Subject: Six-axis arm for our machine-tending cells

We build cells that load small lathes and washing stations. We need a small six-axis industrial arm with a pneumatic parallel gripper, 2,000 a year.

The arm must carry 5 kg at the tool flange, hand included, and reach 704 mm from its upright axis to the wrist centre. The load's mass centre may lie 140 mm ahead of the flange and 80 mm off its axis. Everything must bear 150 N at the flange, which is the payload lifted at 2 g. The first hand picks turned parts of 0.3 kg and needs 8 mm of jaw travel in all. Later tools fit a flange to ISO 9409-1-31.5-4-M5.

For our cycle times we need 300°/s on the first three axes, 400°/s on the next two and 600°/s on the last. The first axis must swing through 300°. The flange must return to a point within ±0.03 mm.

The arm stands on our pedestal: a 210 mm square top with four M10 threads on a 160 mm square. Only connectors and air fittings may overhang the top at foot level. Two arms work side by side, so shoulder and upper arm may be 260 mm wide at most. Two people lift it into place, so it may weigh 32 kg with its hand.

Coolant reaches everything, so the arm must be sealed to IP67. Apart from the gripper's air hoses, no line may run outside it. Our cabinet stands apart and supplies 200 V three-phase servo outputs, 24 V, 5 V and air at 6 bar. When power is cut the arm must hold its pose, and after a week unplugged it must still know where it is.

We aim at a factory cost of EUR 6,500 without the cabinet. Processes and suppliers are yours to choose.

The designer's answer:

**What the load asks of each axis**

The worst pose is the arm stretched out level. With the load's centre 140 mm ahead of the flange and 80 mm off its axis, its lever is 863 mm about the shoulder (J2), 563 about the elbow (J3) and 234 about the wrist bend (J5). Five kilograms then give 42, 28 and 11.5 Nm. From estimated link masses, the arm itself adds about 45 Nm at J2 and 12 at J3. The forearm roll (J4) sees the same 11.5 Nm when the wrist is bent. The flange axis (J6) sees 5 x 9.81 x 0.08 = 4 Nm. The upright axis (J1) only accelerates.

**Reach from two links and two offsets**

J2 stands 75 mm ahead of J1 and 330 mm above the pedestal. The upper arm is 300 mm long, and J4 runs 75 mm above J3, so that its reducer and wires pass over the elbow's own. With 320 mm to the wrist centre, the reach is 75 + 300 + √(320² + 75²) = 704 mm.

**Six strain wave reducers, two motors**

Planetary gearheads cost less, but 3 arcminutes of play at J1 is 0.7 mm at the flange, against a band of 0.06. Strain wave units have almost none, and their crossed roller bearings carry the links. The gear sets are stock sizes.

Two motor sizes serve all six axes, which serves the cost: 1.27 Nm for J1 to J3 and 0.32 Nm for J4 to J6. J2 runs direct at 100:1 and gives 1.27 x 100 x 0.75 = 95 Nm, against 87 needed. The other axes are rated at 60 (J3), 16 (J4), 14 (J5) and 9 Nm (J6), all above their loads. J1 gives 70 Nm and peaks at 127.

At J2 the peak of 200 Nm passes through eight M8 on a 42 mm circle: 200 / 0.021 / 8 = 1.2 kN each, held by friction. In the wrist, six M3 at about 2 kN each hold only 25 Nm at J5 and 12 at J6, where the peaks are 29 and 23. Two 4 mm dowels therefore carry the torque at each.

**A centre left open for the harness**

A J1 motor on the axis would block the only way up that doesn't wind the wires round the outside. The motor therefore hangs 44 mm beside it and drives a hollow reducer through 33:55 spur gears. Their 0.08 mm of backlash becomes 0.08 / 27.5 / 50 x 784 = 0.046 mm at the flange, or ±0.023. The mesh is set by sliding the motor's adapter. J4 is hollow too, with its motor below it on a 24:36 belt.

**An elbow inside 260 mm**

The J2 motor fits inside the upper arm's barrel. At J3 a direct motor would sit outboard of the reducer: 82 + 10 + 87 = 179 mm from the middle, where 130 is allowed. It lies across the arm's neck instead and drives J3 by a 5 mm pitch belt.

One ear at the elbow would be lighter, but reducer and harness would then share one side. Two ears separate them: the left holds reducer and belt, the right a hollow journal for the wires. J2 is split in the same way.

**Wrist motors in the forearm**

A J6 motor in the wrist is 44 mm square. With a 5 mm wall on one side and a 3.5 mm web on the other it needs 52.5 mm, but only 51 lie between J5's output face and the other prong. Both motors therefore sit in the forearm, 102 and 156 mm behind the wrist axis, with 3 mm pitch belts. J6 continues through ground 1:1 mitre gears.

**Castings that are also gear housings**

Milled from solid, the upper arm would start as a block of about 25 kg. Pressure die casting can't form its undercut hollows, as sand cores don't survive there. At 2,000 a year the seven structural castings are gravity die cast in A356. Six of them have sand cores, walls of about 5 mm and 2 mm of stock on the main machined faces. These six are heat treated to T6 once the cores are out, as the stop seats need that strength, and machined afterwards, so that the stock takes up what quenching warps. The seventh, the shoulder housing, is open and needs no core. The covers are open shells, so they are pressure die cast in A380.

Motor housings are sawn from a 6061 extrusion. Shafts and spur gears are turned from 42CrMo4, with the gear teeth hobbed and induction hardened. Motor plates are laser cut from aluminium, which leads the motors' heat into the castings. Brackets and closing plates are laser cut sheet. The J1 guide tube and the encoder caps are moulded, and gaskets are die cut.

**Ends of travel**

J1 turns ±170° and meets a rubber-capped steel blade. The blade is weaker than its seat: it bends in a runaway and is changed from behind. J2 has rubber wedges. J3 has a steel block let into one ear: 96 Nm at 57 mm puts 1.7 kN on it.

**Wires, air and water**

Motors, brakes and earth share one rear connector, and signals use a second. Wires lie loose and greased where joints twist them, with 290 mm of free length at J1. The forearm has a harness of its own, plugged under the elbow cover.

Each motor has a spring-applied brake: 2 Nm x 100 = 200 Nm at J2. Four C cells keep the encoders' turn counts. Lip seals, O-rings and gaskets close the joints and covers, and a 4 mm hole drains the well round the J1 reducer.

Two valves sit in the forearm, with two 6 mm hoses to the gripper. Its 20 mm piston gives 150 N, so each jaw presses with 75 x 7.5 / 14 = 40 N. At a friction of 0.15 that holds 12 N, against 0.3 x 9.81 x 3 = 9 N.

**Assembly and service**

Motors are built on the bench. The turret goes onto the base with the J1 reducer, and then the gear case is closed. The upper arm slides in from the right against the turret's one cheek, and the shoulder housing closes that side. Elbow, J3 drive, wrist, forearm and J4 follow, then harnesses, grease, covers and hand. With the arm off its pedestal, the J1 motor comes off alone from below. Each reducer has a grease plug, reached from outside or under a cover.

**Check against the brief**

- **Payload and load centre:** to be tested. J2 has the least margin, 87 of 95 Nm, on estimated masses. The heavier gear sets that J3 and J5 need will take part of it, so J2's motor must be checked again with them.
- **150 N at the flange:** missed with the load's centre at its limits, otherwise to be tested. As a steady force it asks J2 for 150 x 0.709 + 45 = 151 Nm, below its peak of 200, but in a real lift the inertia of the links comes on top. With the load's centre at its limits, the same force asks J3 for 150 x 0.563 + 12 = 96 Nm, its whole peak, and J5 for 150 x 0.234 = 35 Nm, above its peak of 29. J2 then sees 150 x 0.863 + 45 = 174 Nm, and the inertia of the links, taken to lie about 0.4 m out, adds some 45 x 2 x 0.4 / 0.863 = 42: together 216, above its 200. Before release J2, J3 and J5 need gear sets with higher peaks, which cost mass and room in shoulder, elbow and wrist.
- **Reach:** met, 704 mm. **Swing:** met, 340° against 300.
- **Speed:** met, 350, 350, 400, 450, 450 and 720°/s, against 300 on J1 to J3, 400 on J4 and J5 and 600 on J6. J5 turns J6's motor along with it, so both can't add at full speed: that needs 6,075 rpm of a 6,000 rpm motor.
- **Return within ±0.03 mm:** to be tested. The J1 gears alone may use ±0.023. The rest must be added up before release; if it passes ±0.007, J1 needs a split gear.
- **Hand:** jaw travel met, 10 mm against 8. Grip to be tested. Parts much heavier than 0.3 kg need jaws that hold them by shape.
- **Pedestal and tool flange:** met, with four M10 on a 160 mm square and four M5 on a 31.5 mm circle. The foot is 190 mm square, the battery box beside it stays inside the top, and only the rear connector and the air fitting overhang.
- **Width:** met as drawn, 232 of 260 mm over a screw head. To be checked again with the larger gear sets, which have 28 mm to grow into.
- **Mass:** not shown. The design figure is 27.8 kg with the hand, and the pieces may add up to about 29 of the 32 allowed. That leaves 3 kg for the larger gear sets and their housings, which must be weighed in before release.
- **IP67:** to be tested. The sponge gaskets of the forearm covers and battery box are EPDM, which swells in oily coolant, so they must change to NBR first.
- **No outside lines but the hoses:** met with this hand, as harnesses and air supply run inside. A later tool's sensor would need a cable from the forearm's socket, outside the wrist: the buyer must be asked.
- **Supplies:** met, 200 V for motors, 24 V for brakes and valves, 5 V for encoders and air at 6 bar.
- **Holding the pose and position memory:** met. The brakes hold 200, 160, 24, 26 and 16 Nm at J2 to J6, against 87, 40, 11.5, 11.5 and 4. A week takes 168 x 0.1 = 17 mAh from cells of about 8,000. Flat cells lose the count once unplugged.
- **Cost:** not costed. Two motor sizes, stock gear sets and near-net castings serve it, but quotes must be set against the EUR 6,500.

Three weak spots remain. J3's stop has no cushion, so the controller's limits must prevent a runaway. If they fail, the elbow strikes steel at up to 400°/s and could break the stop and hit someone, so before release J3 needs a cushion and a stronger stop, sized for full speed with 5 kg and for the higher peak of its new gear set, at some cost in travel. The model doesn't have these changes yet: it still has the smaller gear sets at J2, J3 and J5, and the bare steel stop at J3. With J5 fully up and J6 wound, the gripper hoses bend tighter than they should. They need another length or outlet angle before release, and until then cycles must not dwell there. The heavy rings in the castings are hard to feed, so the first ones are X-rayed.

design.py (build123d, millimetres) builds the pieces and their assembly, and ends with product, the parts list, where each made piece names the folder of its shop programs. Its other words: bodies: what moves as one, the first standing still; joins: how the copies of a body hold; joints: a tree, each at 0 in the pose drawn; stops: copies that meet at the end of a range; loops: pins that close a linkage; couples: gears, screws, belts and cables; order: each copy with the way it comes from, and how far; show: about six seconds of the product at work; stands: false if it is held, hung or bolted down; mounted: what a wall, door or bench holds; part_of: the larger machine; yearly: how many are made in a year; spec: the ratings, loads, sizes and flows of such a product; drives: what moves each axis; tools: tool points with their payload; harnesses: wires and cables with their ends, holds and runs, cut to length; tolerances: datums, sizes and fits that matter, by piece. Part 1 of 5:

FILE: design.py
"""Six-axis bench robot, 5 kg payload and 704 mm reach, with a pneumatic parallel gripper.

Each link is drawn in its own frame: x forward, y to the robot's left, z up.
"""
from collections import defaultdict, namedtuple
from contextlib import contextmanager
from math import acos, asin, atan2, cos, degrees, hypot, pi, radians, sin, sqrt, tan

from build123d import *


# ---------------------------------------------------------------- axes
SHOULDER_X, SHOULDER_Z = 75, 330
UPPER_ARM, ELBOW_RISE, FOREARM, WRIST = 300, 75, 320, 80
POSE = {"J1": 8, "J2": 33.5, "J3": -4.5, "J4": 0, "J5": -50.5, "J6": -170}
TRAVEL = {"J1": (-170, 170), "J2": (-60, 140), "J3": (-73, 187), "J4": (-190, 190), "J5": (-120, 120), "J6": (-360, 360)}
MIDDLE = (0, 0)
J2_AT, J3_AT, J4_AT = (SHOULDER_X, SHOULDER_Z), (0, UPPER_ARM), (0, ELBOW_RISE)

# ---------------------------------------------------------------- castings and covers
WALL, COVER_WALL, LEAST_R = 5, 2.5, 2
RIB_THICK, RIB_CLEAR, RIB_DRAFT = 2.8, 0.5, tan(radians(3))  # a cover's ribs at their edge, and from there to its sealing face
DRAFT = tan(radians(1.2))
STOCK, SKIM = 2, 0.5  # machining stock on gravity and pressure die castings
GASKET, GASKET_GAP = 1, 0.8  # free and squeezed
SPONGE, REBATE_DEEP, REBATE_WIDE, LAND = 1.5, 1, 3, 1.5  # the forearm covers bear on a land, with a sponge gasket in the rebate round it
BOX_COLLAR, BOX_LIFT = 5.8, 1  # the battery box stands on a collar round each screw, with a sponge gasket between them
FOOT, FOOT_HIGH, PAD_HIGH, BOLT_PITCH, FOOT_BOLT_LONG = 190, 13, 18, 160, 30
RELIEF_LONG, RELIEF_DEEP = 122, 2  # the foot's edges stand back between its datum corners
TOWER_R, TOWER_HIGH = 85, 160
BOX_HIGH, BOX_SIDE, BOX_BACK, BOX_FRONT = 103, 88, -89, 30
TURRET_HALF, CHEEK_IN, BARREL_R, BARREL_HALF = 115, 85, 59, 75
SKIRT_LOW, SKIRT_RIM, SKIRT_HIGH, SKIRT_TOP_R = TOWER_HIGH + 1, 171, 220, 70
TURRET_LOW, TURRET_TOP, TURRET_BACK, TURRET_FRONT = 190, 255, -45, 74
TURRET_SIDE, TRAY_RIM = BARREL_HALF + 1, 107
EAR_R, EAR_IN, EAR_OUT, NECK_HALF, ARM_HALF = 52, 64, 94, 48, 113
LEDGE_Z, CROTCH_Z = 96, 174
SCOOP_R, SCOOP_TILT, SCOOP_FROM = 62, 20, 102
ELBOW_HALF, ELBOW_FRONT, ELBOW_TOP, ELBOW_BOSS = 56, 86, 121, EAR_IN - 1
SEAM_X, SEAM_ANGLE = 48, 42
COLLAR_R, COLLAR_X, FORE_BACK = 48, ELBOW_FRONT + 1 - FOREARM, -225
FORE_HIGH, FORE_RIM, FORE_HALF, PRONG_R, PRONG_IN = 50, 43.5, 52, 37, 34
WRIST_R, WRIST_NEAR, WRIST_FAR, NOSE_R, NOSE_X, NOSE_FLAT = 36.5, 31, -18, 37, 52, 32
RIM_INSET = 4.5  # cover screws from the edge
RECESS, DECK_LOW, CASE_LOW, PANEL_X, BATTERY_Y, LID_Z = 5.5, 124, 104, BOX_BACK + 1, 1 - BOX_SIDE, TURRET_TOP + 0.5
CONNECTOR_AT, SIGNAL_AT, INLET_AT, BATTERY_AT = (0, 45), (-10, 85), (31, 82), (-14, 59)  # room for a latch lever 57 across beside a hood 20 thick
BASE_EARTH, TRAY_EARTH, ARM_EARTH, ELBOW_EARTHS, FORE_EARTH = (-52, 26), (47, 222), (-28, 190), [(-30, 98), (30, 98)], (-196, 36)
TRAY_FLOOR, EAR_FLOOR, EAR_BOSS, PRONG_FLOOR, WEB = TURRET_SIDE + 6, EAR_IN + 6, 75, 38, 8
CAP_D, CAP_THICK = 90, 3
ARM_SEAT, FORE_SEAT, SHOULDER_SEAT, ELBOW_SEAT = 5, 4.5, 3.5, 5  # grip of the cover screws

# ---------------------------------------------------------------- drives
PITCH = {2.5: 0.45, 3: 0.5, 4: 0.7, 5: 0.8, 6: 1, 8: 1.25, 10: 1.5}
CLEAR = {2.5: 2.9, 3: 3.4, 4: 4.5, 5: 5.5, 6: 6.6, 8: 9, 10: 11}
HEAD = {2.5: 4.5, 3: 5.5, 4: 7, 5: 8.5, 6: 10, 8: 13, 10: 16}
SLIP, TIGHT, FLOAT, BREAK, LEAD_IN = 0.03, 0.015, 0.01, 0.3, 0.5  # float: on the bore of a bearing's outer ring that slides
DOWEL_POSITION = 0.025  # dowel holes are reamed in one set-up with the seat that they belong to
SEAL_CONE, SEAL_CLEAR = 1.5, 0.3  # length of the cone that leads a shaft into a seal's lip; from a seal's back to its bearing
WAVE_GAP, WAVE_SUNK = 0.8, 0.3  # a wave washer's fitted height, and how far it is drawn into the ring that it presses on
Wave = namedtuple("Wave", "bearing waves thick free newtons")
WAVES = {"6903": Wave("6903", 4, 0.3, 1.6, 51), "6800": Wave("6800", 3, 0.25, 1.3, 30),
         "6800 stiff": Wave("6800", 4, 0.3, 1.1, 60)}  # the stiff one holds J6's wave generator against its thrust
SEAT_STOCK, PLUG_LONG = 1.5, 5  # stock on cored screw seats; thread of the M5 grease plugs
BEARINGS = {"686": (6, 13, 5), "6800": (10, 19, 5), "6903": (17, 30, 7), "6805": (25, 37, 7), "6810": (50, 65, 7)}
Stub = namedtuple("Stub", "d long key key_long sunk bolt washer")  # a keyed shaft end, DIN 6885
STUB_25, STUB_14, STUB_8 = Stub(25, 16.5, 3, 10, 1.8, None, None), Stub(14, 12, 5, 10, 3, 5, 19), Stub(8, 6, 2, 5, 1.2, 3, 11)
Motor = namedtuple("Motor", "name side clip pilot pilot_high circle screw bearing lip stator shrink gap core front overhang stack brake flats shoulder stub")
LARGE = Motor("Large", 64, 78, 34, 4, 70, 4, "6903", 26, 60, 0.08, 42, 21, 8, 4, 32, 16, 22, 8, STUB_14)  # 1.27 Nm: 15 kPa in the air gap
SMALL = Motor("Small", 44, 54, 24, 2, 46, 3, "6800", 15, 38, 0.05, 26, 12.5, 6, 4, 22, 14, 12.5, 5.5, STUB_8)  # 0.32 Nm: 14 kPa
ENCODER_D, ENCODER_HIGH, ENCODER_SCREWS, BOARD_D, BOARD_THICK, BOARD_LIFT = 40, 11.5, [(-14, 0), (14, 0)], 35, 1, 3
NOTCH_HIGH = ENCODER_HIGH - 2.4
SOCKET_MOUTH, SOCKET_HIGH, HOLDER_LONG, MAGNET_LONG, MAGNET_GAP = -18, 9, 6, 2.5, 0.3  # the magnet stands clear of the brake's steel
LIMITER_D, LIMITER_FLANGE, LIMITER_PROUD = 5, 7, 0.5  # brass sleeves carry the screws' force through the cap to the board
BRAKE_SOCKET_X, BRAKE_SOCKET_WIDE, BRAKE_SOCKET_HIGH, BRAKE_SOCKET_LONG = 7, 5, 5.5, 7  # it passes between the motor's posts, and leaves the way to the motor's plug free
Ring = namedtuple("Ring", "count circle screw start")  # a ring of screws
# The reducers' gear sets are stock sizes; the housings of J3, J5 and J6 are made to order by the gear maker, and listed as bought
Cup = namedtuple("Cup", "long hub proud body flange flange_at race floor back flex mouth groove stub stub_at output fixing pilot")  # the cup: from floor to back
CUPS = {"J2": Cup(46, 64, 2, 86, 107, 36, 16, 16, 44, 62, 80, 85.5, STUB_14, 48, Ring(8, 42, 8, 0), Ring(8, 96, 5, 22.5), None),
        "J3": Cup(38, 52, 2, 70, 86, 28, 14, 14, 36, 52, 56, 64.5, STUB_14, 35.5, Ring(8, 32, 6, 0), Ring(8, 78, 4, 0), "6800"),
        "J5": Cup(17, 52, 1.5, 70, 66, 11, 11, 6.2, 19, 43, 47, 59.5, STUB_8, 14, Ring(6, 28, 3, 30), Ring(6, 53, 3, 0), "686"),
        "J6": Cup(19, 40, 0.5, 2 * NOSE_R - 1, 2 * NOSE_R, 10, 7, 7.5, 20.3, 43, 47, 53.5, STUB_8, 30.5, Ring(6, 13, 3, 0), Ring(6, 63, 3, 30), None)}
WRIST_SPIGOT, J5_FLANGE = 2, 59  # the flat units are centred by a spigot on their circular spline
J3_GREASE, J5_GREASE, J5_DIMPLE = (0, 23), 50, -8  # a spot on the holder; angles on the rim of the circular spline
Hat = namedtuple("Hat", "long spline flange flange_at flex bore shaft tail groove output fixing")
HATS = {"J1": Hat(44, 85, 110, 20, 62, 29, 38, 20, 85.5, Ring(12, 102, 4, 15), Ring(16, 77, 4, 11.25)),
        "J4": Hat(36, 62, 80, 17, 44, 19, 25, 20, 64.5, Ring(12, 74, 3, 15), Ring(12, 54, 3, 15))}
HAT_PORT = {joint: -h.flex / 2 - 3.5 for joint, h in HATS.items()}  # the grease hole in the fixed face
HAT_PORT_TURN = {"J1": 90, "J4": 0}  # both lie to the robot's right
J1_FACE, J2_FACE, J3_FACE, J4_FACE, J5_FACE, J6_FACE = 132, 96, 44, 52, -17, 71  # where each reducer's own z = 0 lies
J1_OUT, J4_OUT = J1_FACE + HATS["J1"].long, J4_FACE + HATS["J4"].long - FOREARM
ADAPTER_THICK = 10
TUBE_D, TUBE_WALL, TUBE_TIP, TUBE_SEAT, TUBE_FLAT = 27, 2, -33.5, 46, 21.5  # the J1 guide tube; a flat on its flange keeps the gate's scar off the seat
J2_LEDGE, J3_LEDGE = J2_FACE - CUPS["J2"].long - ADAPTER_THICK, J3_FACE + CUPS["J3"].flange_at
MODULE, PINION_TEETH, GEAR_TEETH, GEAR_WIDE, BACKLASH = 1, 33, 55, 10, 0.04  # off each wheel: together +-0.02 mm at full reach
GEAR_WEB, GEAR_SEAT, GEAR_RING = 3.5, 7, Ring(6, 33.5, 3, 0)  # the J1 gear is bolted to the end of the hollow shaft
MITRE_MODULE, MITRE_TEETH, MITRE_FACE, MITRE_BACKLASH, MITRE_HUB, MITRE_BACK, SHIM = 1, 20, 4, 0.04, 16, 15, 0.2
MITRE_CUTTER, MITRE_HANDS = 28, {"Left": 1, "Right": -1}  # zerol teeth are arcs of the cutter, and mesh as a pair of opposite hands
J1_MOTOR = (MODULE * (PINION_TEETH + GEAR_TEETH) / 2, 0)
J3_MOTOR, J4_MOTOR, J5_MOTOR, J6_MOTOR = (0, 135), (0, ELBOW_RISE - 44.6), (-102, 0), (-156, 0)  # belts of 440, 180, 276 and 384
J3_MOUNT, J4_MOUNT, WRIST_MOUNT = 85, 26, 34
J1_PLATE, J1_ADAPTER, J3_PLATE, SMALL_PLATE = 6, 4, 4, 3
# The J1 motor hangs on an adapter in slots: it is pushed into tight mesh, drawn back 0.11 on a dial gauge and clamped, and it comes off alone
J1_MOUNT, PINION_HOLE_AT, PINION_HOLE, ADAPTER_GROOVE = CASE_LOW - J1_PLATE - J1_ADAPTER, (J1_MOTOR[0] - 2, 0), 40, 45.5
Pulley = namedtuple("Pulley", "pitch teeth cord groove deep tip")  # HTD; cord: pitch line above the tips; tip: radius at a groove's mouth
PULLEY_22 = Pulley(5, 22, 0.57, 3.3, 2.2, 0.5)
PULLEY_24, PULLEY_36 = (Pulley(3, teeth, 0.38, 1.9, 1.3, 0.3) for teeth in (24, 36))
CARTRIDGE_NOSE, CARTRIDGE_BEARING, CARTRIDGE_END, CARTRIDGE_D, WRIST_SEAL = 15.7, 19, 40.5, 28, 4
CARTRIDGE_RING, JOURNAL_RING, JOURNAL_PILOT, JOURNAL_FLANGE = Ring(4, 34, 3, 0), Ring(4, 65, 4, 45), 55, 4
BRACKET_THICK, BRACKET_WIDE, BRACKET_FOOT, BRACKET_TIP = 1.5, 22, 17, 8
BRACKET_TIE = {"Cable bracket": 22, "Long cable bracket": 60}  # the long one gives the wires a free length on the axis of J1
OUTPUT_DOWELS, DOWEL_PLAY = [(-14.5, 0), (14.5, 0)], 0.5  # they carry the torque of J5 and J6: the first in a reamed hole, the second in a radial slot
SPIGOT_PLAY = 0.1  # the tool flange's spigot only guides it onto its two dowels
BRACKET_HOLES = [(-12, -6), (-12, 6)]
GRIP_WIRES, GRIP_HOSE, GRIP_X, GRIP_LONG, LUG_THICK = MIDDLE, (0, -7), -207, 10, 0.8
VALVE_FLOOR = WALL - FORE_HIGH - 0.6
VALVE_SEAT, TOOL_SOCKET_AT, VALVE_SCREWS = VALVE_FLOOR - WALL + 1, (-198, -17), [(-132, -10), (-132, 10), (-83.5, 0)]
VALVE_AT, VALVE_SPIGOT, VALVE_REACH, VALVE_GROOVE, VALVE_CIRCLE = (-107, 0), 36, 5.5, 2.8, 23  # the manifold's ports reach out through the floor

# ---------------------------------------------------------------- stops and zero marks
OVERRUN, FOLD_ROOM = 0.3, 1.8  # degrees: from a range's end to its stop, and the overrun that the arm's back is hollowed for
# J1: a mild steel blade, weaker than its seat and the turret's lug, bends at its root into a recess; it is seen and changed from behind
STOP_R, BLADE_WIDE, BLADE_TONGUE, BLADE_THICK, BLADE_PAD, SKIRT_NOTCH = 68, 22, 10, 8, 2, 30
BLADE_LOW, BLADE_SCREW, BLADE_ROOT, BLADE_KNEE, BLADE_TOP, BLADE_SWING = 108, 113, 136, 150, 176, 46
BLADE_IN, BLADE_OUT = BLADE_TONGUE / 2 - STOP_R, BLADE_TONGUE / 2 - STOP_R - BLADE_WIDE
PAD_IN, PAD_SCREW, PAD_LOW = EAR_OUT - 20, (0, 84), 73  # J2: a rubber wedge under each ear
TAB_WIDE, TAB_BOSS, TAB_LONG = 24, 12, 13  # each wedge's screw goes into a boss on a web as thick as the ledge that feeds it
# J3: a steel block is let into the near ear; its nose reaches over the seam, between two lugs cast on the elbow
BLOCK_ANGLE, BLOCK_Y, BLOCK_WIDE, BLOCK_THICK, BLOCK_SEAT, LUG_AT, LUG_R = 25, 68.5, 11, 13.5, EAR_R - 6.5, 57, 4.5
BLOCK_NOSE, BLOCK_TAIL, BLOCK_CLEAR = 10, 5.5, 1  # from its screw to each end; under the nose
BLOCK_PLATE, BLOCK_BACKING = 15, 4  # the plate that it is faced from; the metal cast round its seat
MARK_WIDE, MARK_DEEP, MARK_LONG = 3, 1, 5  # at zero a 3 mm key lies in both notches of a joint

# ---------------------------------------------------------------- flange and hand
FLANGE_D, FLANGE_RECESS, FLANGE_RING, FLANGE_DOWEL = 40, 20, Ring(4, 31.5, 5, 45), 5  # ISO 9409-1-31.5-4-M5
DISC_D, DISC_THICK, DISC_SEAT, DISC_RING, DISC_NOTCH = 73, 17, 33, Ring(4, 62, 4, 65), 110
HAND_CLOCK = 135  # the adapter turns the hand on the flange, so that its hoses are least wound near the middle of J6
HAND_FROM, HAND_SEAM, HAND_END, JAW_END, HAND_HALF, HAND_DEEP = 2 * DISC_THICK, 91, 124, 157, 19, 23
ADAPTER_RING = FLANGE_RING._replace(start=FLANGE_RING.start - HAND_CLOCK)
HAND_SCREWS, HAND_PORTS, JAW_HOLES = [(0, -17), (0, 17)], [(41, -11), (57, -11)], (133.5, 142, 150.5)
HAND_SIDE_HOLES = [(52.5, -11), (52.5, 11)]
LEVER_AT, LEVER_IN, LEVER_OUT, PISTON_STROKE = (96, 12), 7.5, 14, 2.7


def polar(r, angle, centre=MIDDLE):
    return centre[0] + r * cos(radians(angle)), centre[1] + r * sin(radians(angle))


def circle_of(count, d, start=0, centre=MIDDLE):
    return [polar(d / 2, start + 360 * k / count, centre) for k in range(count)]


def rounded(*corners):
    """The circles in the corners (u, v, radius) of a counter-clockwise polygon."""
    circles = []
    for k, (u, v, r) in enumerate(corners):
        here = Vector(u, v)
        a, b = ((Vector(*corners[j % len(corners)][:2]) - here).normalized() for j in (k - 1, k + 1))
        centre = here + (a + b) * (r / abs(a.cross(b).Z))
        circles.append((centre.X, centre.Y, r if a.cross(b).Z < 0 else -r))
    return circles


def oblong(us, vs, r):
    return rounded((us[0], vs[0], r), (us[1], vs[0], r), (us[1], vs[1], r), (us[0], vs[1], r))


# ---------------------------------------------------------------- outlines, as circles (u, v, radius)
BOX_PLAN = rounded((BOX_BACK, -59, 9), (-53, -BOX_SIDE, 9), (BOX_FRONT, -BOX_SIDE, 9), (BOX_FRONT, BOX_SIDE, 9), (-53, BOX_SIDE, 9), (BOX_BACK, 59, 9))
CHEEK = [(69, TURRET_LOW + 10, 10), (*J2_AT, BARREL_R + 1), (TURRET_BACK + 50, 290, 50), (TURRET_BACK + 10, TURRET_LOW + 10, 10)]
TURRET_BODY = rounded((TURRET_BACK + 1.5, TURRET_LOW + 1.5, 9), (TURRET_FRONT, TURRET_LOW + 1.5, 8), (TURRET_FRONT, 226, 30),
                      (62, TURRET_TOP, 8), (TURRET_BACK + 1.5, TURRET_TOP, 8))
ARM_SIDE = [(0, 0, BARREL_R - 0.5), (*J3_AT, EAR_R)]
ARM_COVER = [(-48, LEDGE_Z + 9.5, 8), (48, LEDGE_Z + 9.5, 8), (*J3_AT, EAR_R)]
ELBOW_SIDE = [(0, 0, EAR_R - 1), (ELBOW_FRONT - 6, 32, 10), (ELBOW_FRONT - 2, ELBOW_TOP - 5, 6), (18, ELBOW_TOP - 13, 14), (-48, 71, 14), (-70, 8, 9)]
SEAM = Plane((SEAM_X, 0, ELBOW_TOP), x_dir=(-cos(radians(SEAM_ANGLE)), 0, -sin(radians(SEAM_ANGLE))),
             z_dir=(-sin(radians(SEAM_ANGLE)), 0, cos(radians(SEAM_ANGLE))))
FORE_SIDE = [(FORE_BACK + 6, 6 - FORE_HIGH, 6), (-150, 30 - FORE_HIGH, 30), (0, 0, PRONG_R), (-150, FORE_HIGH - 30, 30), (FORE_BACK + 6, FORE_HIGH - 6, 6)]
FORE_MIDDLE = [(FORE_BACK + 6.5, 5.4 - FORE_HIGH, 6), (-76, 5.4 - FORE_HIGH, 6), (-63, 0, 12), (-76, FORE_HIGH - 5.4, 6), (FORE_BACK + 6.5, FORE_HIGH - 5.4, 6)]
J1_DOWELS = [(-8, -50), (-8, 50)]  # they centre the guide tube's seal: the first in a reamed hole of the plate, the second in a slot
J1_PLATE_EDGE = [(-35, -38, 8), (*J1_DOWELS[0], 7), (56, -38, 8), (65, -18, 8), (65, 18, 8), (56, 38, 8), (*J1_DOWELS[1], 7), (-35, 38, 8), (-30, 0, 20)]
GEAR_CASE = [(0, 0, 43), (*J1_MOTOR, 21)]
PANEL, PANEL_WINDOW = oblong((-54, 54), (14, 102), 5), oblong((-42, 42), (26, 91.5), 5)
BOX_FLANGE = oblong((-35, 35), (-40, 40), 5)
LID, TRAY_WINDOW = oblong((-36, 52), (-43, 43), 7), oblong((-15, 35), (206, 243), 7)


# ================================================================ drawing aids
def point(axis, level, spot):
    """The point at a level along an axis; the spot holds the other two coordinates in the order x, y, z."""
    u, v = spot
    return Vector({"X": (level, u, v), "Y": (u, level, v), "Z": (u, v, level)}[axis])


def tangents(circles):
    """Direction of the outward normal on each straight run of a band round the circles, counter-clockwise."""
    return [atan2(b[1] - a[1], b[0] - a[0]) - acos((a[2] - b[2]) / hypot(b[0] - a[0], b[1] - a[1]))
            for a, b in zip(circles, circles[1:] + circles[:1])]


def band(circles, inset=0.0, axis="Z", level=0.0):
    """The outline of lines and arcs round circles (u, v, radius); a negative radius is a hollow corner."""
    normals, arcs = tangents(circles), []

    def rim(circle, angle):
        u, v, r = circle
        return point(axis, level, (u + (r - inset) * cos(angle), v + (r - inset) * sin(angle)))

    for k, circle in enumerate(circles):
        before, after = normals[k - 1], normals[k]
        turn = (after - before) % (2 * pi) - (2 * pi if circle[2] < 0 else 0)
        more = max(inset + LEAST_R - circle[2], 0) if circle[2] > LEAST_R else 0
        circle = (*polar(-more / cos(turn / 2), degrees(before + turn / 2), circle), circle[2] + more)
        arcs.append(Edge.make_three_point_arc(rim(circle, before), rim(circle, before + turn / 2), rim(circle, after)))
    return Wire([edge for a, b in zip(arcs, arcs[1:] + arcs[:1]) for edge in (a, Edge.make_line(a @ 1, b @ 0))])


def slab(axis, circles, *levels):
    """A solid along an axis through levels, each a coordinate or (coordinate, inset of the outline)."""
    levels = [level if isinstance(level, tuple) else (level, 0) for level in levels]
    return Solid.make_loft([band(circles, inset, axis, level) for level, inset in levels], ruled=True)


def parted(axis, circles, reach, inset=0.0):
    """A slab with draft to both sides of its parting plane."""
    return slab(axis, circles, (-reach, inset + reach * DRAFT), (0, inset), (reach, inset + reach * DRAFT))


def rod(axis, spot, d, start, end, end_d=None):
    """A cylinder or cone along an axis."""
    plane = Plane(point(axis, start, spot), z_dir=point(axis, end - start, MIDDLE))
    if end_d is None:
        return Solid.make_cylinder(d / 2, abs(end - start), plane)
    return Solid.make_cone(d / 2, end_d / 2, abs(end - start), plane)


def spun(profile, axis="Z", spot=MIDDLE, soften=0):
    """A profile of (radius, level) revolved about an axis; a core's corners are softened by a radius."""
    corners = [point(axis, level, (spot[0] - r, spot[1])) for r, level in profile]
    section = Face(Wire.make_polygon(corners))
    if soften:
        section = section.fillet_2d(soften, [section.vertices().sort_by_distance(corner)[0] for corner in corners[1:-1]])
    return Solid.revolve(section, 360, Axis(point(axis, 0, spot), point(axis, 1, MIDDLE)))


def sleeve(bore, d, start, end, axis="Z", spot=MIDDLE):
    return spun([(bore / 2, start), (d / 2, start), (d / 2, end), (bore / 2, end)], axis, spot)


def block(xs, ys, zs):
    return Solid.make_box(*(max(v) - min(v) for v in (xs, ys, zs)), Plane((min(xs), min(ys), min(zs))))


def swung(circles, angle):
    """An outline turned about the origin."""
    return [(*polar(hypot(u, v), degrees(atan2(v, u)) + angle), r) for u, v, r in circles]


def rim_at(shape, axis, level):
    """The edges that lie in a level."""
    k = "XYZ".index(axis)
    return [e for e in shape.edges() if all(abs(tuple(e @ t)[k] - level) < 1e-4 for t in (0, 0.3, 0.7))]


def eased(solid, radius, axis, *levels):
    return solid.fillet(radius, [e for level in levels for e in rim_at(solid, axis, level)])


def blend(builder, radius, *places):
    """Fillets the edges of a casting that pass nearest to the places, and those that run on from them."""
    edges = builder.edges()
    fillet([min(edges, key=lambda edge: edge.distance_to(place)) for place in places], radius)


def nearest(circles, inset, spot):
    found = band(circles, inset).closest_points(Vertex(*spot, 0))[0]
    return round(found.X, 1), round(found.Y, 1)


def on_rim(circles, *spots):
    """Places for cover screws, just inside an outline."""
    return [nearest(circles, RIM_INSET, spot) for spot in spots]


def lobe(circles, spot, r, reach=14):
    """A boss or notch round a screw that runs out through the outline."""
    u, v = nearest(circles, 0, spot)
    return [(*spot, r), (*polar(reach, degrees(atan2(v - spot[1], u - spot[0])), spot), r + 1)]


def spots_of(ring, centre=MIDDLE):
    return circle_of(ring.count, ring.circle, ring.start, centre)


def corners_of(motor, centre=MIDDLE):
    return circle_of(4, motor.circle, 45, centre)


def place(side, level, spot=MIDDLE):
    """A frame at a spot whose z points to a side such as "+Y"; its x runs along the spot's first coordinate."""
    way = point(side[1], 1 if side[0] == "+" else -1, MIDDLE)
    return Plane(point(side[1], level, spot), x_dir=point(side[1], 0, (1, 0)), z_dir=way).location


# ---------------------------------------------------------------- machined features, each cut from a side, from level top to level floor
Cut = namedtuple("Cut", "kind side top floor d spots cored frame", defaults=([MIDDLE], 0, Location()))


def inward(side, level, depth):
    return level - depth if side[0] == "+" else level + depth


def faced(side, level, circles, cutter=20, passes=1):
    """A flat face: the cutter's centre follows the outline, and further passes lie inside it."""
    return Cut("face", side, inward(side, level, -4.5), level, cutter, circles, passes)


def pocket(side, top, floor, d, spots=(MIDDLE,), cored=0):
    return Cut("pocket", side, top, floor, d, spots, cored)


def seat(side, top, floor, d, spots=(MIDDLE,), cored=0):
    """A fine bore with a lead-in."""
    return Cut("seat", side, top, floor, d, spots, cored)


def drilled(side, top, depth, d, spots=(MIDDLE,)):
    return Cut("drill", side, top, inward(side, top, depth), d, spots)


def reamed(side, top, depth, d, spots=(MIDDLE,)):
    return Cut("ream", side, top, inward(side, top, depth), d, spots)


def tapped(side, top, depth, d, spots=(MIDDLE,)):
    return Cut("tap", side, top, inward(side, top, depth), d, spots)


def sunk(side, top, screw, spots):
    """A countersink for ISO 10642."""
    return Cut("sink", side, top, inward(side, top, 1.12 * screw), 2.24 * screw, spots)


def mark(side, top, floor, *spots):
    """One of a joint's two zero notches."""
    return Cut("slot", side, top, floor, MARK_WIDE, spots)


def dowel_slot(side, top, depth):
    """For an output flange's second dowel: close across, and free toward the first."""
    u, v = OUTPUT_DOWELS[1]
    return Cut("slot", side, top, inward(side, top, depth), 4 + FLOAT, [(u - DOWEL_PLAY, v), (u + DOWEL_PLAY, v)])


def grease_port(name, side, level, deep, spot, proud=2.5):
    """Seat and thread for a grease plug, and the way from there to its room."""
    return {name + " seat": pocket(side, inward(side, level, -proud), level, 11, [spot]), name + " plug": tapped(side, level, PLUG_LONG + 2, 5, [spot]),
            name + " way": drilled(side, level, deep, 4, [spot])}


def cutter(cut):
    """What one feature takes away, about z, downward from its top."""
    r, depth, tip = cut.d / 2, abs(cut.top - cut.floor), tan(radians(20))
    if cut.kind == "tap":
        core, more = r - PITCH[cut.d] / 2, 2 * PITCH[cut.d]
        profile = [(r, 0), (r, -depth), (core, -depth), (core, -depth - more), (0, -depth - more - core * tip)]
    else:
        profile = {"pocket": [(r, 0), (r, -depth), (0, -depth)],
                   "seat": [(r + LEAD_IN, 0), (r, -LEAD_IN), (r, -depth), (0, -depth)],
                   "drill": [(r, 0), (r, -depth), (0, -depth - r * tip)],
                   "ream": [(r, 0), (r, -depth), (r - 0.1, -depth), (r - 0.1, -depth - 1), (0, -depth - 1 - (r - 0.1) * tip)],
                   "sink": [(r, 0), (0, -depth)]}[cut.kind]
    return spun([(0, 0), *profile])


def machine(cuts):
    """Takes the features out of the part that is being built."""
    for cut in cuts:
        if cut.kind == "face":
            tools = [slab(cut.side[1], cut.spots, (cut.floor, -cut.d / 2), (cut.top, -cut.d / 2))]
        elif cut.kind == "rebate":
            outer, inner = (slab(cut.side[1], cut.spots, (cut.floor, inset), (cut.top, inset)) for inset in (-cut.d / 2, cut.d / 2))
            tools = [outer.cut(inner)]
        elif cut.kind == "wall":
            tools = [slab(cut.side[1], cut.spots, cut.floor, cut.top)]
        elif cut.kind == "slot":
            tools = [slab(cut.side[1], [(*spot, cut.d / 2) for spot in cut.spots], cut.floor, cut.top)]
        elif cut.kind in ("spigot", "groove"):
            tools = [sleeve(cut.d, cut.cored, cut.floor, cut.top, cut.side[1], *cut.spots)]
        else:
            tools = [place(cut.side, cut.top, spot) * cutter(cut) for spot in cut.spots]
        add([cut.frame * tool for tool in tools], mode=Mode.SUBTRACT)


def contour(steps, outside=True, land=None):
    """Corners (radius, z) of turned steps [z, (diameter, to z), ...], with the edges broken; the diameter that is a seal's land has a cone."""
    sign, z, corners = 1 if outside else -1, steps[0], []
    sizes = [-sign * 1e3, *(d for d, _ in steps[1:]), -sign * 1e3]
    for k, (d, end) in enumerate(steps[1:], 1):
        before, after = (sign * (d - sizes[j]) > 3 * BREAK for j in (k - 1, k + 1))
        deep, long = (LEAD_IN, SEAL_CONE) if d == land else (BREAK, BREAK)
        corners += [(d / 2 - sign * deep, z), (d / 2, z + long)] if before else [(d / 2, z)]
        corners += [(d / 2, end - long), (d / 2 - sign * deep, end)] if after else [(d / 2, end)]
        z = end
    return corners


def turn(outside, inside=None, land=None):
    """Revolves a turned blank into the part that is being built."""
    bore = contour(inside, False) if inside else [(0, outside[0]), (0, outside[-1][1])]
    with BuildSketch(Plane.XZ) as section:
        Polygon(*contour(outside, land=land), *bore[::-1], align=None)
    revolve(section.sketch, Axis.Z)


# ================================================================ the skin: each link's outer shape
def blade_recess():
    """The fan in the tower's back that the stop blade bends in."""
    root, top = BLADE_THICK / 2 + 2, BLADE_THICK / 2 + 2 + (BLADE_TOP - BLADE_ROOT) * tan(radians(BLADE_SWING))
    return rounded((-root, BLADE_ROOT, 3), (root, BLADE_ROOT, 3), (top, BLADE_TOP, 3), (-top, BLADE_TOP, 3))


def base_skin():
    half, pitch = FOOT / 2, BOLT_PITCH / 2
    with BuildPart() as skin:
        add(slab("Z", oblong((-half, half), (-half, half), 7), -STOCK, (FOOT_HIGH, 0.5)))
        add(rod("Z", MIDDLE, 2 * (TOWER_R + (TOWER_HIGH - FOOT_HIGH) * DRAFT), FOOT_HIGH, TOWER_HIGH + STOCK, 2 * TOWER_R))
        fillet(max(rim_at(skin.part, "Z", FOOT_HIGH), key=lambda e: e.length), 5)
        add(block((-half, BOX_BACK), (-40, 40), (FOOT_HIGH, PAD_HIGH)), mode=Mode.SUBTRACT)
        add(eased(slab("Z", BOX_PLAN, (FOOT_HIGH, -2), BOX_HIGH), 3, "Z", BOX_HIGH))
        blend(skin, 2.5, (-60, 60, BOX_HIGH))
        pad = slab("Z", oblong((pitch - 12, half - 0.8), (pitch - 12, half - 0.8), 6.5), FOOT_HIGH - 1, (PAD_HIGH + 0.5, 0.4))
        with PolarLocations(0, 4):
            add(pad)
        relief = slab("Z", oblong((half - RELIEF_DEEP, half + 10), (-RELIEF_LONG / 2, RELIEF_LONG / 2), 3), -STOCK, (PAD_HIGH, -0.6))
        add([Rot(0, 0, angle) * relief for angle in (-90, 0, 90)], mode=Mode.SUBTRACT)
        floor = slab("Z", oblong((-FOOT, BLADE_IN + 0.5), (-half, half), 3), BLADE_ROOT - 1, (BLADE_TOP, (BLADE_ROOT - BLADE_TOP) * DRAFT))
        add(slab("X", blade_recess(), -half, 0) & floor, mode=Mode.SUBTRACT)
    return skin.part


def turret_skin():
    with BuildPart() as skin:
        add(spun([(0, SKIRT_LOW - STOCK), (TOWER_R, SKIRT_LOW - STOCK), (TOWER_R, SKIRT_RIM), (SKIRT_TOP_R, SKIRT_HIGH), (0, SKIRT_HIGH + 16)]))
        add(parted("Y", TURRET_BODY, CHEEK_IN + 2) & block((-99, 99), (-TURRET_SIDE - STOCK, 99), (0, 400)))
        blend(skin, 3, (TURRET_FRONT, 11, 205))
        add(eased(slab("Y", CHEEK, CHEEK_IN, (TURRET_HALF, 1)), 6, "Y", TURRET_HALF))
        blend(skin, 2.5, (0, CHEEK_IN, TURRET_TOP))
        add(rod("Y", J2_AT, 2 * BARREL_R, TURRET_SIDE + 0.3, CHEEK_IN, 2 * BARREL_R + 1))
        add(slab("Z", LID, (TURRET_TOP - 4, -0.5), (LID_Z + STOCK, -0.5)))
    return skin.part


def arm_front(out):
    """Neck, ledges and ears of the upper arm, seen from the front."""
    side = [(NECK_HALF, 0, 8), (NECK_HALF, LEDGE_Z, 3), (out, LEDGE_Z, 8), (out, 380, 8), (EAR_IN, 380, 8), (EAR_IN, CROTCH_Z, 4)]
    return rounded(*side, *[(-y, z, r) for y, z, r in side[::-1]])


def scoops(grow=0):
    """The hollow in the arm's front for the folded forearm, and two slopes at its back for the elbow's front and top."""
    way = Vector(-sin(radians(SCOOP_TILT)), 0, cos(radians(SCOOP_TILT)))
    start = Vector(56.5, 0, SCOOP_FROM) + Vector(way.Z, 0, -way.X) * SCOOP_R - way * 40
    slope = Plane((-30, 0, CROTCH_Z - 0.6), x_dir=(0, 1, 0), z_dir=(cos(radians(40)), 0, sin(radians(40))))
    folded, thin = Pos(0, 0, UPPER_ARM) * Rot(0, -TRAVEL["J3"][1] - FOLD_ROOM, 0), 0.8 * grow  # the J3 motor lies close under this wall
    return [Solid.make_cylinder(SCOOP_R + grow, 125, Plane(start, x_dir=(0, 1, 0), z_dir=way)),
            slope * slab("Z", oblong((-EAR_IN + 1, EAR_IN - 1), (0, 40), 4), (-60, -grow), (15, -grow)),
            folded * slab("Z", oblong((20, 62), (-EAR_IN + 1.5, EAR_IN - 1.5), 4), (ELBOW_TOP - 12, -thin), (ELBOW_TOP + 1.7 + thin, -thin))]


def arm_skin():
    with BuildPart() as skin:
        add(parted("X", arm_front(EAR_OUT + 20), 62))
        add(slab("Y", ARM_SIDE, -EAR_OUT - STOCK, EAR_OUT + STOCK), mode=Mode.INTERSECT)
        add(scoops(), mode=Mode.SUBTRACT)
        add(rod("Y", MIDDLE, 2 * BARREL_R, -BARREL_HALF - STOCK, BARREL_HALF + STOCK))
        blend(skin, 4, *[(x, y, 45) for x in (-38, 38) for y in (-NECK_HALF, NECK_HALF)])
        with PolarLocations(0, 2):
            add(parted("X", oblong((PAD_IN - WALL, PAD_IN), (PAD_SCREW[1] - 8, LEDGE_Z + 3), LEAST_R), TAB_WIDE / 2))  # for the J2 buffer's screw
            add(parted("X", oblong((PAD_IN - TAB_LONG, PAD_IN - 1), (PAD_SCREW[1] - TAB_BOSS / 2, PAD_SCREW[1] + TAB_BOSS / 2), 2.5), TAB_BOSS / 2))
    return skin.part


def elbow_shell():
    return eased(parted("Y", ELBOW_SIDE, ELBOW_HALF), 3, "Y", -ELBOW_HALF, ELBOW_HALF)


LUG_OFF = degrees(asin((BLOCK_WIDE / 2 + LUG_R) / LUG_AT)) + OVERRUN
LUG_ANGLES = [BLOCK_ANGLE - TRAVEL["J3"][0] + LUG_OFF, BLOCK_ANGLE - TRAVEL["J3"][1] - LUG_OFF]


def elbow_skin():
    with BuildPart() as skin:
        add(elbow_shell())
        add(SEAM * block((-50, 250), (-80, 80), (STOCK, 80)), mode=Mode.SUBTRACT)
        add(rod("Y", MIDDLE, 2 * EAR_R + 2, 0, ELBOW_BOSS + STOCK, 2 * EAR_R))
        add(rod("Y", MIDDLE, 2 * EAR_R + 2, 0, -ELBOW_BOSS - STOCK, 2 * EAR_R))
        blend(skin, LEAST_R, (0, -ELBOW_HALF, EAR_R), (0, ELBOW_HALF, EAR_R))
        add([slab("Y", swung([(EAR_R - 6, 0, LUG_R), (LUG_AT, 0, LUG_R)], angle), (ELBOW_HALF - 2, -0.1), (ELBOW_BOSS - 0.3, 0.1)) for angle in LUG_ANGLES])
    return skin.part


def forearm_skin():
    rim, back = FORE_RIM + STOCK, COLLAR_X - STOCK
    with BuildPart() as skin:
        add(slab("Y", FORE_SIDE, -rim, rim))
        add(slab("Z", oblong((-170, 60), (-PRONG_IN, PRONG_IN), 4), (-60, 0.2), (0, 1.4), (60, 0.2)), mode=Mode.SUBTRACT)
        add(slab("Y", FORE_MIDDLE, -rim, rim) & parted("Z", oblong((-240, 0), (-PRONG_IN - 1.2, PRONG_IN + 1.2), 4), 60))
        blend(skin, 3, (-60, -PRONG_IN, 24), (-60, PRONG_IN, 24))
        add(spun([(0, back), (COLLAR_R, back), (COLLAR_R, FORE_BACK - 3), (COLLAR_R - 3, FORE_BACK - 0.3), (42, FORE_BACK + 2), (0, FORE_BACK + 2)], "X"))
    return skin.part


def wrist_skin():
    far, near = WRIST_FAR - STOCK, WRIST_NEAR + STOCK
    with BuildPart() as skin:
        add(spun([(0, 10), (20, 10), (29, 38), (NOSE_R, 42), (NOSE_R, NOSE_X + STOCK), (0, NOSE_X + STOCK)], "X"))
        add(parted("Z", oblong((0, 70), (-NOSE_FLAT, NOSE_FLAT), 3), 40), mode=Mode.INTERSECT)
        add(rod("Y", MIDDLE, 2 * WRIST_R - 2, far, -40), mode=Mode.SUBTRACT)
        add(spun([(0, far), (WRIST_R, far), (WRIST_R + 0.5, 0), (WRIST_R - 5, near), (0, near)], "Y"))
        blend(skin, 3, (38, 29, 0))
        blend(skin, 1.5, (32, 27, 0))
    return skin.part


# ================================================================ base
FOOT_BOLTS = circle_of(4, BOLT_PITCH * sqrt(2), 45)
PANEL_SCREWS, BOX_SCREWS = [(y, z) for y in (-48, 0, 48) for z in (19, 97)], [(u, v) for u in (-24, 24) for v in (-35, 35)]
J1_PLATE_SCREWS = [(-35, -38), (28, -41), (28, 41), (-35, 38)]
J1_ADAPTER_SCREWS = [(13, -34), (58, -37), (58, 37), (13, 34)]
DRAIN_AT, DRAIN_D, WELL_R = (0, J1_FACE + 5), 4, 58  # water that passes the turret's skirt leaves the reducer's well below its seal
BASE_CUTS = {
    "sole": faced("-Z", 0, oblong((-70, 70), (-70, 70), 3), 80),
    "recess": pocket("-Z", 0, RECESS, 175, cored=154),
    "bottom": tapped("-Z", RECESS, 6.5, 4, circle_of(16, 163)),
    "gear case": faced("-Z", CASE_LOW, [(-35, -38, 1), (*J1_DOWELS[0], 1), (28, -41, 1), (*J1_MOTOR, 17), (28, 41, 1), (*J1_DOWELS[1], 1), (-35, 38, 1), (-10, 0, 30)], passes=2),
    "dowels": reamed("-Z", CASE_LOW, 5, 5, J1_DOWELS),
    "screw seats": pocket("-Z", DECK_LOW - STOCK, DECK_LOW, 8, spots_of(HATS["J1"].fixing)),
    "plate": tapped("-Z", CASE_LOW, 11, 5, J1_PLATE_SCREWS),
    "earth post": pocket("-Z", CASE_LOW - STOCK, CASE_LOW, 14, [BASE_EARTH]),
    "earth": tapped("-Z", CASE_LOW, 9, 4, [BASE_EARTH]),
    "top": pocket("+Z", TOWER_HIGH + STOCK, TOWER_HIGH, 2 * TOWER_R + 4, cored=114),
    "deck": pocket("+Z", J1_FACE + 4, J1_FACE + 2, 96, cored=60),
    "seat": seat("+Z", J1_FACE + 2, J1_FACE, HATS["J1"].spline, cored=60),
    "reducer": drilled("+Z", J1_FACE, WEB + 1, CLEAR[4], spots_of(HATS["J1"].fixing)),
    "grease riser": drilled("+Z", J1_FACE, WEB / 2, 3, [(0, HAT_PORT["J1"])]),
    "pads": pocket("+Z", PAD_HIGH + 1, PAD_HIGH, 17, FOOT_BOLTS),
    "foot": drilled("-Z", 0, PAD_HIGH + 1, CLEAR[10], FOOT_BOLTS),
    "back": faced("-X", PANEL_X, oblong((-54, 54), (23.5, 96), 3), passes=2),
    "panel": tapped("-X", PANEL_X, 8.5, 4, PANEL_SCREWS),
    "stop": Cut("slot", "-X", PANEL_X, BLADE_IN, BLADE_THICK + 0.2, [(0, BLADE_LOW), (0, BLADE_ROOT)]),
    "stop screw": tapped("-X", BLADE_IN, 9, 4, [(0, BLADE_SCREW)]),
    **grease_port("reducer grease", "-Y", 1 - TOWER_R, TOWER_R + HAT_PORT["J1"] - 0.5, (0, J1_FACE - WEB / 2)),
    **grease_port("gear grease", "-Y", 1 - TOWER_R, TOWER_R - 42, (0, CASE_LOW + 11)),
    "drain": drilled("-Y", -TOWER_R - 1, TOWER_R - WELL_R + 5, DRAIN_D, [DRAIN_AT]),
    "flank": faced("-Y", BATTERY_Y, oblong((-50, 22), (25, 96), 3), passes=2),
    "battery": tapped("-Y", BATTERY_Y, 6.5, 3, [(BATTERY_AT[0] + u, BATTERY_AT[1] + v) for u, v in BOX_SCREWS]),
    "J1 zero": mark("-Y", -TOWER_R - 1, MARK_DEEP - TOWER_R, (0, TOWER_HIGH - MARK_LONG), (0, TOWER_HIGH + 1)),
}


def base_room():
    """The sand core: the bell with its windows, and the well for the J1 reducer."""
    inner = TOWER_R - WALL
    with BuildPart() as room:
        add(spun([(0, -20), (77, -20), (77, 13), (inner + 3, 18), (inner, 152), (inner - 3, 155), (66, 155), (63, 152), (63, DECK_LOW + 6),
                  (57, DECK_LOW), (30, DECK_LOW), (30, J1_FACE + 3), (WELL_R - 3, J1_FACE + 3), (WELL_R, J1_FACE + 6), (WELL_R, 180), (0, 180)], soften=LEAST_R))
        add(eased(slab("Z", BOX_PLAN, (16, 6.5), (BOX_HIGH - WALL, 7)), 1.5, "Z", 16, BOX_HIGH - WALL))
        relief = rounded(*[(J1_MOTOR[0] + x, y, 1) for x, y in motor_corners(LARGE)])
        add(slab("Z", relief, (RECESS + 4, -1.2), (20, -1.6)))  # the J1 motor drops into it, out of mesh
        roof = DECK_LOW - SEAT_STOCK
        case = slab("Z", GEAR_CASE, (CASE_LOW - STOCK, -WALL), (J1_FACE - 1, -WALL)).cut(slab("Z", GEAR_CASE, 90, roof), rod("Z", MIDDLE, 61, 90, 140))
        add([case, *(rod("Z", spot, 13, CASE_LOW - STOCK, 134) for spot in J1_PLATE_SCREWS + J1_DOWELS)], mode=Mode.SUBTRACT)
        rib = oblong((-5.5, 5.5), (CASE_LOW + 3, J1_FACE + 2), LEAST_R)
        ribs = [slab("X", rib, -90, -46), slab("Y", rib, -90, -46), slab("X", oblong((-13, 13), (BLADE_LOW - 10, BLADE_ROOT + 5), 6), -90, BLADE_IN + WALL),
                slab("X", blade_recess(), (-90, -WALL), (BLADE_IN + WALL + 1, -WALL)).cut(rod("Z", MIDDLE, 120, DECK_LOW, 190))]
        add([*ribs, rod("Z", BASE_EARTH, 12, CASE_LOW - STOCK, 134), rod("Y", DRAIN_AT, 12, -90, -WELL_R - 1)], mode=Mode.SUBTRACT)
        add([*(rod("X", spot, 9, -74.5, -87) for spot in PANEL_SCREWS), *(rod("Y", spot, 7, -76, -86) for spot in BASE_CUTS["battery"].spots)], mode=Mode.SUBTRACT)
        add(slab("X", PANEL_WINDOW, -110, -70))
        u, v = BATTERY_AT
        add(slab("Y", oblong((u - 30, u + 30), (v - 30, v + 30), 12), -108, -70))
    return room.part


def casting(skin, room):
    with BuildPart() as rough:
        add(skin)
        add(room, mode=Mode.SUBTRACT)
    return rough.part

def make_base():
    with BuildPart() as base:
        add(casting(base_skin(), base_room()))
        machine(BASE_CUTS.values())
    return base.part


# ================================================================ turret
TRAY_SCREWS = [(-29, 203), (58, 203), (52, 243), (-29, 243)]
LID_SCREWS, LID_HOLE_AT, LID_HOLE, LID_GROOVE = [(x, y) for x in (-29, 45) for y in (-35, 35)], (6, 0), 66, 75.5
CAP_RING, CHEEK_MOUNT = Ring(3, 76, 4, 110), polar(52, 243, J2_AT)
TURRET_CUTS = {
    "skirt": pocket("-Z", SKIRT_LOW - STOCK, SKIRT_LOW, 2 * TOWER_R + 6, cored=156),
    "floor": pocket("-Z", J1_OUT - 4, J1_OUT - 2, 122, cored=28),
    "seat": seat("-Z", J1_OUT - 2, J1_OUT, HATS["J1"].flange, cored=28),
    "tube": seat("-Z", J1_OUT, J1_OUT + 2, TUBE_SEAT, cored=28),
    "reducer": tapped("-Z", J1_OUT, 7, 4, spots_of(HATS["J1"].output)),
    "stop notch": Cut("slot", "-Z", SKIRT_LOW, BLADE_TOP + 1, 14, [(4.5 - TOWER_R, side * SKIRT_NOTCH / 2) for side in (-1, 1)]),
    "side": faced("-Y", -TURRET_SIDE, oblong((-40, 70), (TURRET_LOW + 9, 250), 3), passes=2),
    "tray": tapped("-Y", -TURRET_SIDE, 11, 5, TRAY_SCREWS),
    "web": pocket("-Y", J2_FACE - 3, J2_FACE - 1.5, 88, [J2_AT]),
    "pilot": seat("-Y", J2_FACE - 1.5, J2_FACE, CUPS["J2"].hub, [J2_AT]),
    "J1 zero": mark("-Y", -TOWER_R - 1, MARK_DEEP - TOWER_R, (0, SKIRT_LOW - 1), (0, SKIRT_LOW + MARK_LONG)),
    "J2 zero": mark("-Y", TURRET_SIDE, TURRET_SIDE + MARK_LONG, *(polar(BARREL_R + out, 0, J2_AT) for out in (0.5, 2))),
    "cap": pocket("+Y", TURRET_HALF, TURRET_HALF - CAP_THICK, CAP_D + 0.5, [J2_AT], 56),
    "heads": pocket("+Y", TURRET_HALF - CAP_THICK, J2_FACE + WEB - 0.5, 60, [J2_AT]),
    "output": drilled("+Y", J2_FACE + WEB - 0.5, WEB + 4, CLEAR[8], circle_of(8, CUPS["J2"].output.circle, 0, J2_AT)),
    "grease plug": tapped("+Y", J2_FACE + WEB - 0.5, WEB + 2, 5, [J2_AT]),
    "cap screws": tapped("+Y", TURRET_HALF - CAP_THICK, 8, 4, spots_of(CAP_RING, J2_AT)),
    "mount seat": pocket("+Y", TURRET_HALF, TURRET_HALF - 1, 12, [CHEEK_MOUNT]),
    "blanked mount": tapped("+Y", TURRET_HALF - 1, 7, 5, [CHEEK_MOUNT]),
    "top": faced("+Z", LID_Z, oblong((-30, 46), (-37, 37), 3), passes=2),
    "lid": tapped("+Z", LID_Z, 8.2, 4, LID_SCREWS),
    "lid seal": Cut("groove", "+Z", LID_Z, LID_Z - 1.15, LID_GROOVE - 2, [LID_HOLE_AT], LID_GROOVE + 2),
}


def turret_room():
    """The sand core: cone, body and cheek."""
    with BuildPart() as room:
        add(slab("Y", TURRET_BODY, (-100, WALL + 1), (100, WALL + 1)))
        add(eased(slab("Y", CHEEK, (CHEEK_IN + WALL, WALL), (TURRET_HALF - WALL, WALL + 1)), 3, "Y", CHEEK_IN + WALL, TURRET_HALF - WALL))
        add([slab("Y", lobe(TURRET_BODY, spot, 6), -101, -60) for spot in TRAY_SCREWS], mode=Mode.SUBTRACT)
        add([rod("Z", spot, 11, 243, 256, 13) for spot in LID_SCREWS], mode=Mode.SUBTRACT)
        add(rod("Y", J2_AT, 2 * BARREL_R - 4, 80, 120), mode=Mode.SUBTRACT)
        add(spun([(0, 140), (79, 140), (79, 172), (75, 180), (64, 180), (60, J1_OUT - 3), (15, J1_OUT - 3), (15, 182), (20, 187),
                  (70, 187), (73, 191), (65, SKIRT_HIGH - 4), (0, SKIRT_HIGH + 11)], soften=LEAST_R))
        lug = [(r, 0, r * sin(radians(TRAVEL["J1"][1] + OVERRUN)) - BLADE_THICK / 2 - BLADE_PAD) for r in (STOP_R - 1, TOWER_R - 1)]
        add(slab("Z", lug, SKIRT_LOW + 1, 182), mode=Mode.SUBTRACT)  # the J1 stop, cast into both skirt and roof
        add(rod("Z", LID_HOLE_AT, LID_HOLE, 240, 262))
        add([rod("Y", J2_AT, 91, 60, J2_FACE - 3, 89), rod("Y", J2_AT, 55, J2_FACE + WEB + 1, 125, 57)])
    return room.part


def make_turret():
    with BuildPart() as turret:
        add(casting(turret_skin(), turret_room()))
        machine(TURRET_CUTS.values())
    return turret.part


SHOULDER_SCREWS = on_rim(CHEEK, (-40, 215), (0, 194), (69, 194), (100, 254), (130, 330), (105, 377), (48, 379), (-8, 337), (-40, 285))  # close enough to hold the flat cover down
TRAY_BRACKET = place("+Y", -TRAY_FLOOR - BRACKET_THICK, (-12.5, 224))


def bracket_spots(frame, axis):
    return [tuple(round(c, 2) for c, name in zip((frame * Pos(spot)).position, "XYZ") if name != axis) for spot in BRACKET_HOLES]


TRAY_CUTS = {
    "back": faced("+Y", -TURRET_SIDE, [(46, 222, 3), (*J2_AT, 22), (5, 290, 12), (-13, 222, 3)], 80),
    "journal": seat("+Y", -TURRET_SIDE, -TRAY_FLOOR - STOCK, JOURNAL_PILOT, [J2_AT], 50),
    "rim": faced("-Y", -TRAY_RIM, CHEEK, 40),
    "flange": pocket("-Y", -TRAY_FLOOR - 3, -TRAY_FLOOR, 76, [J2_AT], 50),
    "journal screws": tapped("+Y", -TURRET_SIDE, 8, 4, spots_of(JOURNAL_RING, J2_AT)),
    "turret": drilled("+Y", -TURRET_SIDE, 7, CLEAR[5], TRAY_SCREWS),
    "bracket": tapped("+Y", -TURRET_SIDE, 7.5, 3, bracket_spots(TRAY_BRACKET, "Y")),
    "earth pad": pocket("-Y", -TRAY_FLOOR, 1 - TRAY_FLOOR, 14, [TRAY_EARTH]),
    "earth": tapped("+Y", -TURRET_SIDE, 8, 4, [TRAY_EARTH]),
    "cover": tapped("-Y", -TRAY_RIM, 8, 4, SHOULDER_SCREWS),
}


def tray_skin():
    return slab("Y", CHEEK, (SKIM - TURRET_SIDE, 0.7), -TRAY_RIM - SKIM)


def tray_casting():
    with BuildPart() as rough:
        add(tray_skin())
        hollow = eased(slab("Y", CHEEK, (-TRAY_FLOOR, 4.5), (-TRAY_RIM - 1, 3.5)), 1.5, "Y", -TRAY_FLOOR)
        add(hollow.cut(*(slab("Y", lobe(CHEEK, spot, 4.5), (-TRAY_FLOOR + 1, -1), -TRAY_RIM - 2) for spot in SHOULDER_SCREWS)), mode=Mode.SUBTRACT)
        add([slab("Y", TRAY_WINDOW, (-74, 0.3), -84), rod("Y", J2_AT, 52, -74, -84, 53)], mode=Mode.SUBTRACT)
    return rough.part


def make_shoulder_housing():
    with BuildPart() as tray:
        add(tray_casting())
        machine(TRAY_CUTS.values())
    return tray.part


# ================================================================ upper arm
ARM_SCREWS = on_rim(ARM_COVER, (0, 350), *[(side * x, z) for side in (-1, 1) for x, z in ((48, 296), (50, 196), (51, 103))])
J3_PLATE_SCREWS = [(x, J3_MOTOR[1] + z) for x in (-42, 42) for z in (-15, 15)]
ARM_BRACKET = place("+Y", -EAR_BOSS - BRACKET_THICK, (0, 165)) * Rot(0, 0, 90)
BLOCK_AT = Pos(0, 0, UPPER_ARM) * Rot(0, -BLOCK_ANGLE, 0)
BLOCK_EDGE = oblong((-BLOCK_NOSE, BLOCK_TAIL), (-BLOCK_WIDE / 2, BLOCK_WIDE / 2), 2)
ARM_CUTS = {
    "near rim": faced("+Y", EAR_OUT, ARM_COVER, 40),
    "near end": pocket("+Y", BARREL_HALF + STOCK, BARREL_HALF, 2 * BARREL_R + 6, cored=104),
    "well": pocket("+Y", BARREL_HALF, J2_LEDGE, CUPS["J2"].flange + 1, cored=104),
    "adapter": seat("+Y", J2_LEDGE, J2_LEDGE - 4, 86, cored=84),
    "J2": tapped("+Y", J2_LEDGE, 11, 5, spots_of(CUPS["J2"].fixing)),
    "ledge": pocket("+Y", EAR_OUT, J3_LEDGE, CUPS["J3"].flange + 1, [J3_AT], 66),
    "reducer": seat("+Y", J3_LEDGE, EAR_IN - 1, CUPS["J3"].body, [J3_AT], 66),
    "J3": tapped("+Y", J3_LEDGE, 9.5, 4, spots_of(CUPS["J3"].fixing, J3_AT)),
    "posts": pocket("+Y", J3_MOUNT + STOCK, J3_MOUNT, 16, J3_PLATE_SCREWS),
    "plate": tapped("+Y", J3_MOUNT, 9, 4, J3_PLATE_SCREWS),
    "near cover": tapped("+Y", EAR_OUT, 8, 4, ARM_SCREWS),
    "near buffer": tapped("+Y", PAD_IN, 15.5, 6, [PAD_SCREW]),
    "J2 zero": mark("+Y", BARREL_HALF, BARREL_HALF - MARK_LONG, (BARREL_R + 0.5, 0), (BARREL_R + 2, 0)),
    "far rim": faced("-Y", -EAR_OUT, ARM_COVER, 40),
    "far end": pocket("-Y", -BARREL_HALF - STOCK, -BARREL_HALF, 2 * BARREL_R + 6, cored=60),
    "bearing": seat("-Y", -BARREL_HALF, 12 - BARREL_HALF, BEARINGS["6810"][1] - TIGHT, cored=60),
    "flange": pocket("-Y", -EAR_FLOOR - STOCK, -EAR_FLOOR, 78, [J3_AT], 50),
    "journal": seat("-Y", -EAR_FLOOR, 1 - EAR_IN, JOURNAL_PILOT, [J3_AT], 50),
    "journal screws": tapped("-Y", -EAR_FLOOR, 7.5, 4, spots_of(JOURNAL_RING, J3_AT)),
    "far cover": tapped("-Y", -EAR_OUT, 8, 4, ARM_SCREWS),
    "pad": pocket("-Y", -EAR_BOSS - STOCK, -EAR_BOSS, 34, [(0, 178)]),
    "bracket": tapped("-Y", -EAR_BOSS, 7, 3, bracket_spots(ARM_BRACKET, "Y")),
    "far buffer": tapped("-Y", -PAD_IN, 15.5, 6, [PAD_SCREW]),
    "earth post": pocket("-Y", -EAR_BOSS - STOCK, -EAR_BOSS, 14, [ARM_EARTH]),
    "earth": tapped("-Y", -EAR_BOSS, 6.5, 4, [ARM_EARTH]),
    "block seat": Cut("slot", "+X", EAR_R + 1, BLOCK_SEAT, BLOCK_WIDE - 1, [(EAR_IN - 4, 0), (BLOCK_Y, 0)], frame=BLOCK_AT),
    "block flanks": Cut("wall", "+X", EAR_R + 1, BLOCK_SEAT, 4, [(BLOCK_Y + u, v, r + 0.1) for u, v, r in BLOCK_EDGE], frame=BLOCK_AT),
    "block": tapped("+X", BLOCK_SEAT, 7.5, 4, [(BLOCK_Y, 0)])._replace(frame=BLOCK_AT),
    "J3 zero": mark("+X", EAR_R + 1, EAR_R - MARK_DEEP, (-EAR_IN - 1 - MARK_LONG, 0), (-EAR_IN, 0))._replace(frame=BLOCK_AT),
}


def arm_room():
    """The sand core: barrel, neck and both ears."""
    bore = BARREL_R - WALL
    with BuildPart() as room:
        add(parted("X", arm_front(EAR_OUT + 20), 62, WALL))
        add(slab("Y", ARM_SIDE, (-104, WALL), (104, WALL)), mode=Mode.INTERSECT)
        add(scoops(WALL), mode=Mode.SUBTRACT)
        add(rod("Y", MIDDLE, 2 * BARREL_R - 4, J2_LEDGE - 16, 80), mode=Mode.SUBTRACT)
        add(spun([(0, -100), (30, -100), (30, -62), (33, -59), (38, -59), (41, -68), (bore - 3, -68), (bore, -65), (bore, J2_LEDGE - 20),
                  (bore - 5, J2_LEDGE - 15), (42, J2_LEDGE - 15), (42, J2_LEDGE + STOCK), (52, J2_LEDGE + STOCK), (52, 100), (0, 100)], "Y", soften=LEAST_R))
        add([rod("Y", J3_AT, 98, 60, J3_LEDGE + STOCK), rod("Y", J3_AT, 76, -60, -EAR_FLOOR - STOCK)], mode=Mode.SUBTRACT)
        half = BLOCK_WIDE / 2 + BLOCK_BACKING
        backing = oblong((BLOCK_SEAT - BLOCK_BACKING, EAR_R), (-half, half), LEAST_R)
        add(BLOCK_AT * slab("Y", backing, EAR_IN, BLOCK_Y + BLOCK_TAIL + BLOCK_BACKING), mode=Mode.SUBTRACT)
        for side in (-1, 1):
            add([slab("Y", lobe(ARM_COVER, spot, 4.5), side * 62, side * 105) for spot in ARM_SCREWS], mode=Mode.SUBTRACT)
        add([slab("Y", lobe(ARM_SIDE, spot, 5.5), 70, J3_MOUNT - 1) + rod("Y", spot, 10, 80, J3_MOUNT + STOCK) for spot in J3_PLATE_SCREWS], mode=Mode.SUBTRACT)
        add([slab("Y", oblong((-11, 11), (171, 184), 3), -63, -EAR_BOSS - STOCK), rod("Y", ARM_EARTH, 12, -63, -EAR_BOSS - STOCK, 10)], mode=Mode.SUBTRACT)
        add([rod("Y", J3_AT, 66, 0, 80), rod("Y", J3_AT, 50, 0, -80)])
    return room.part
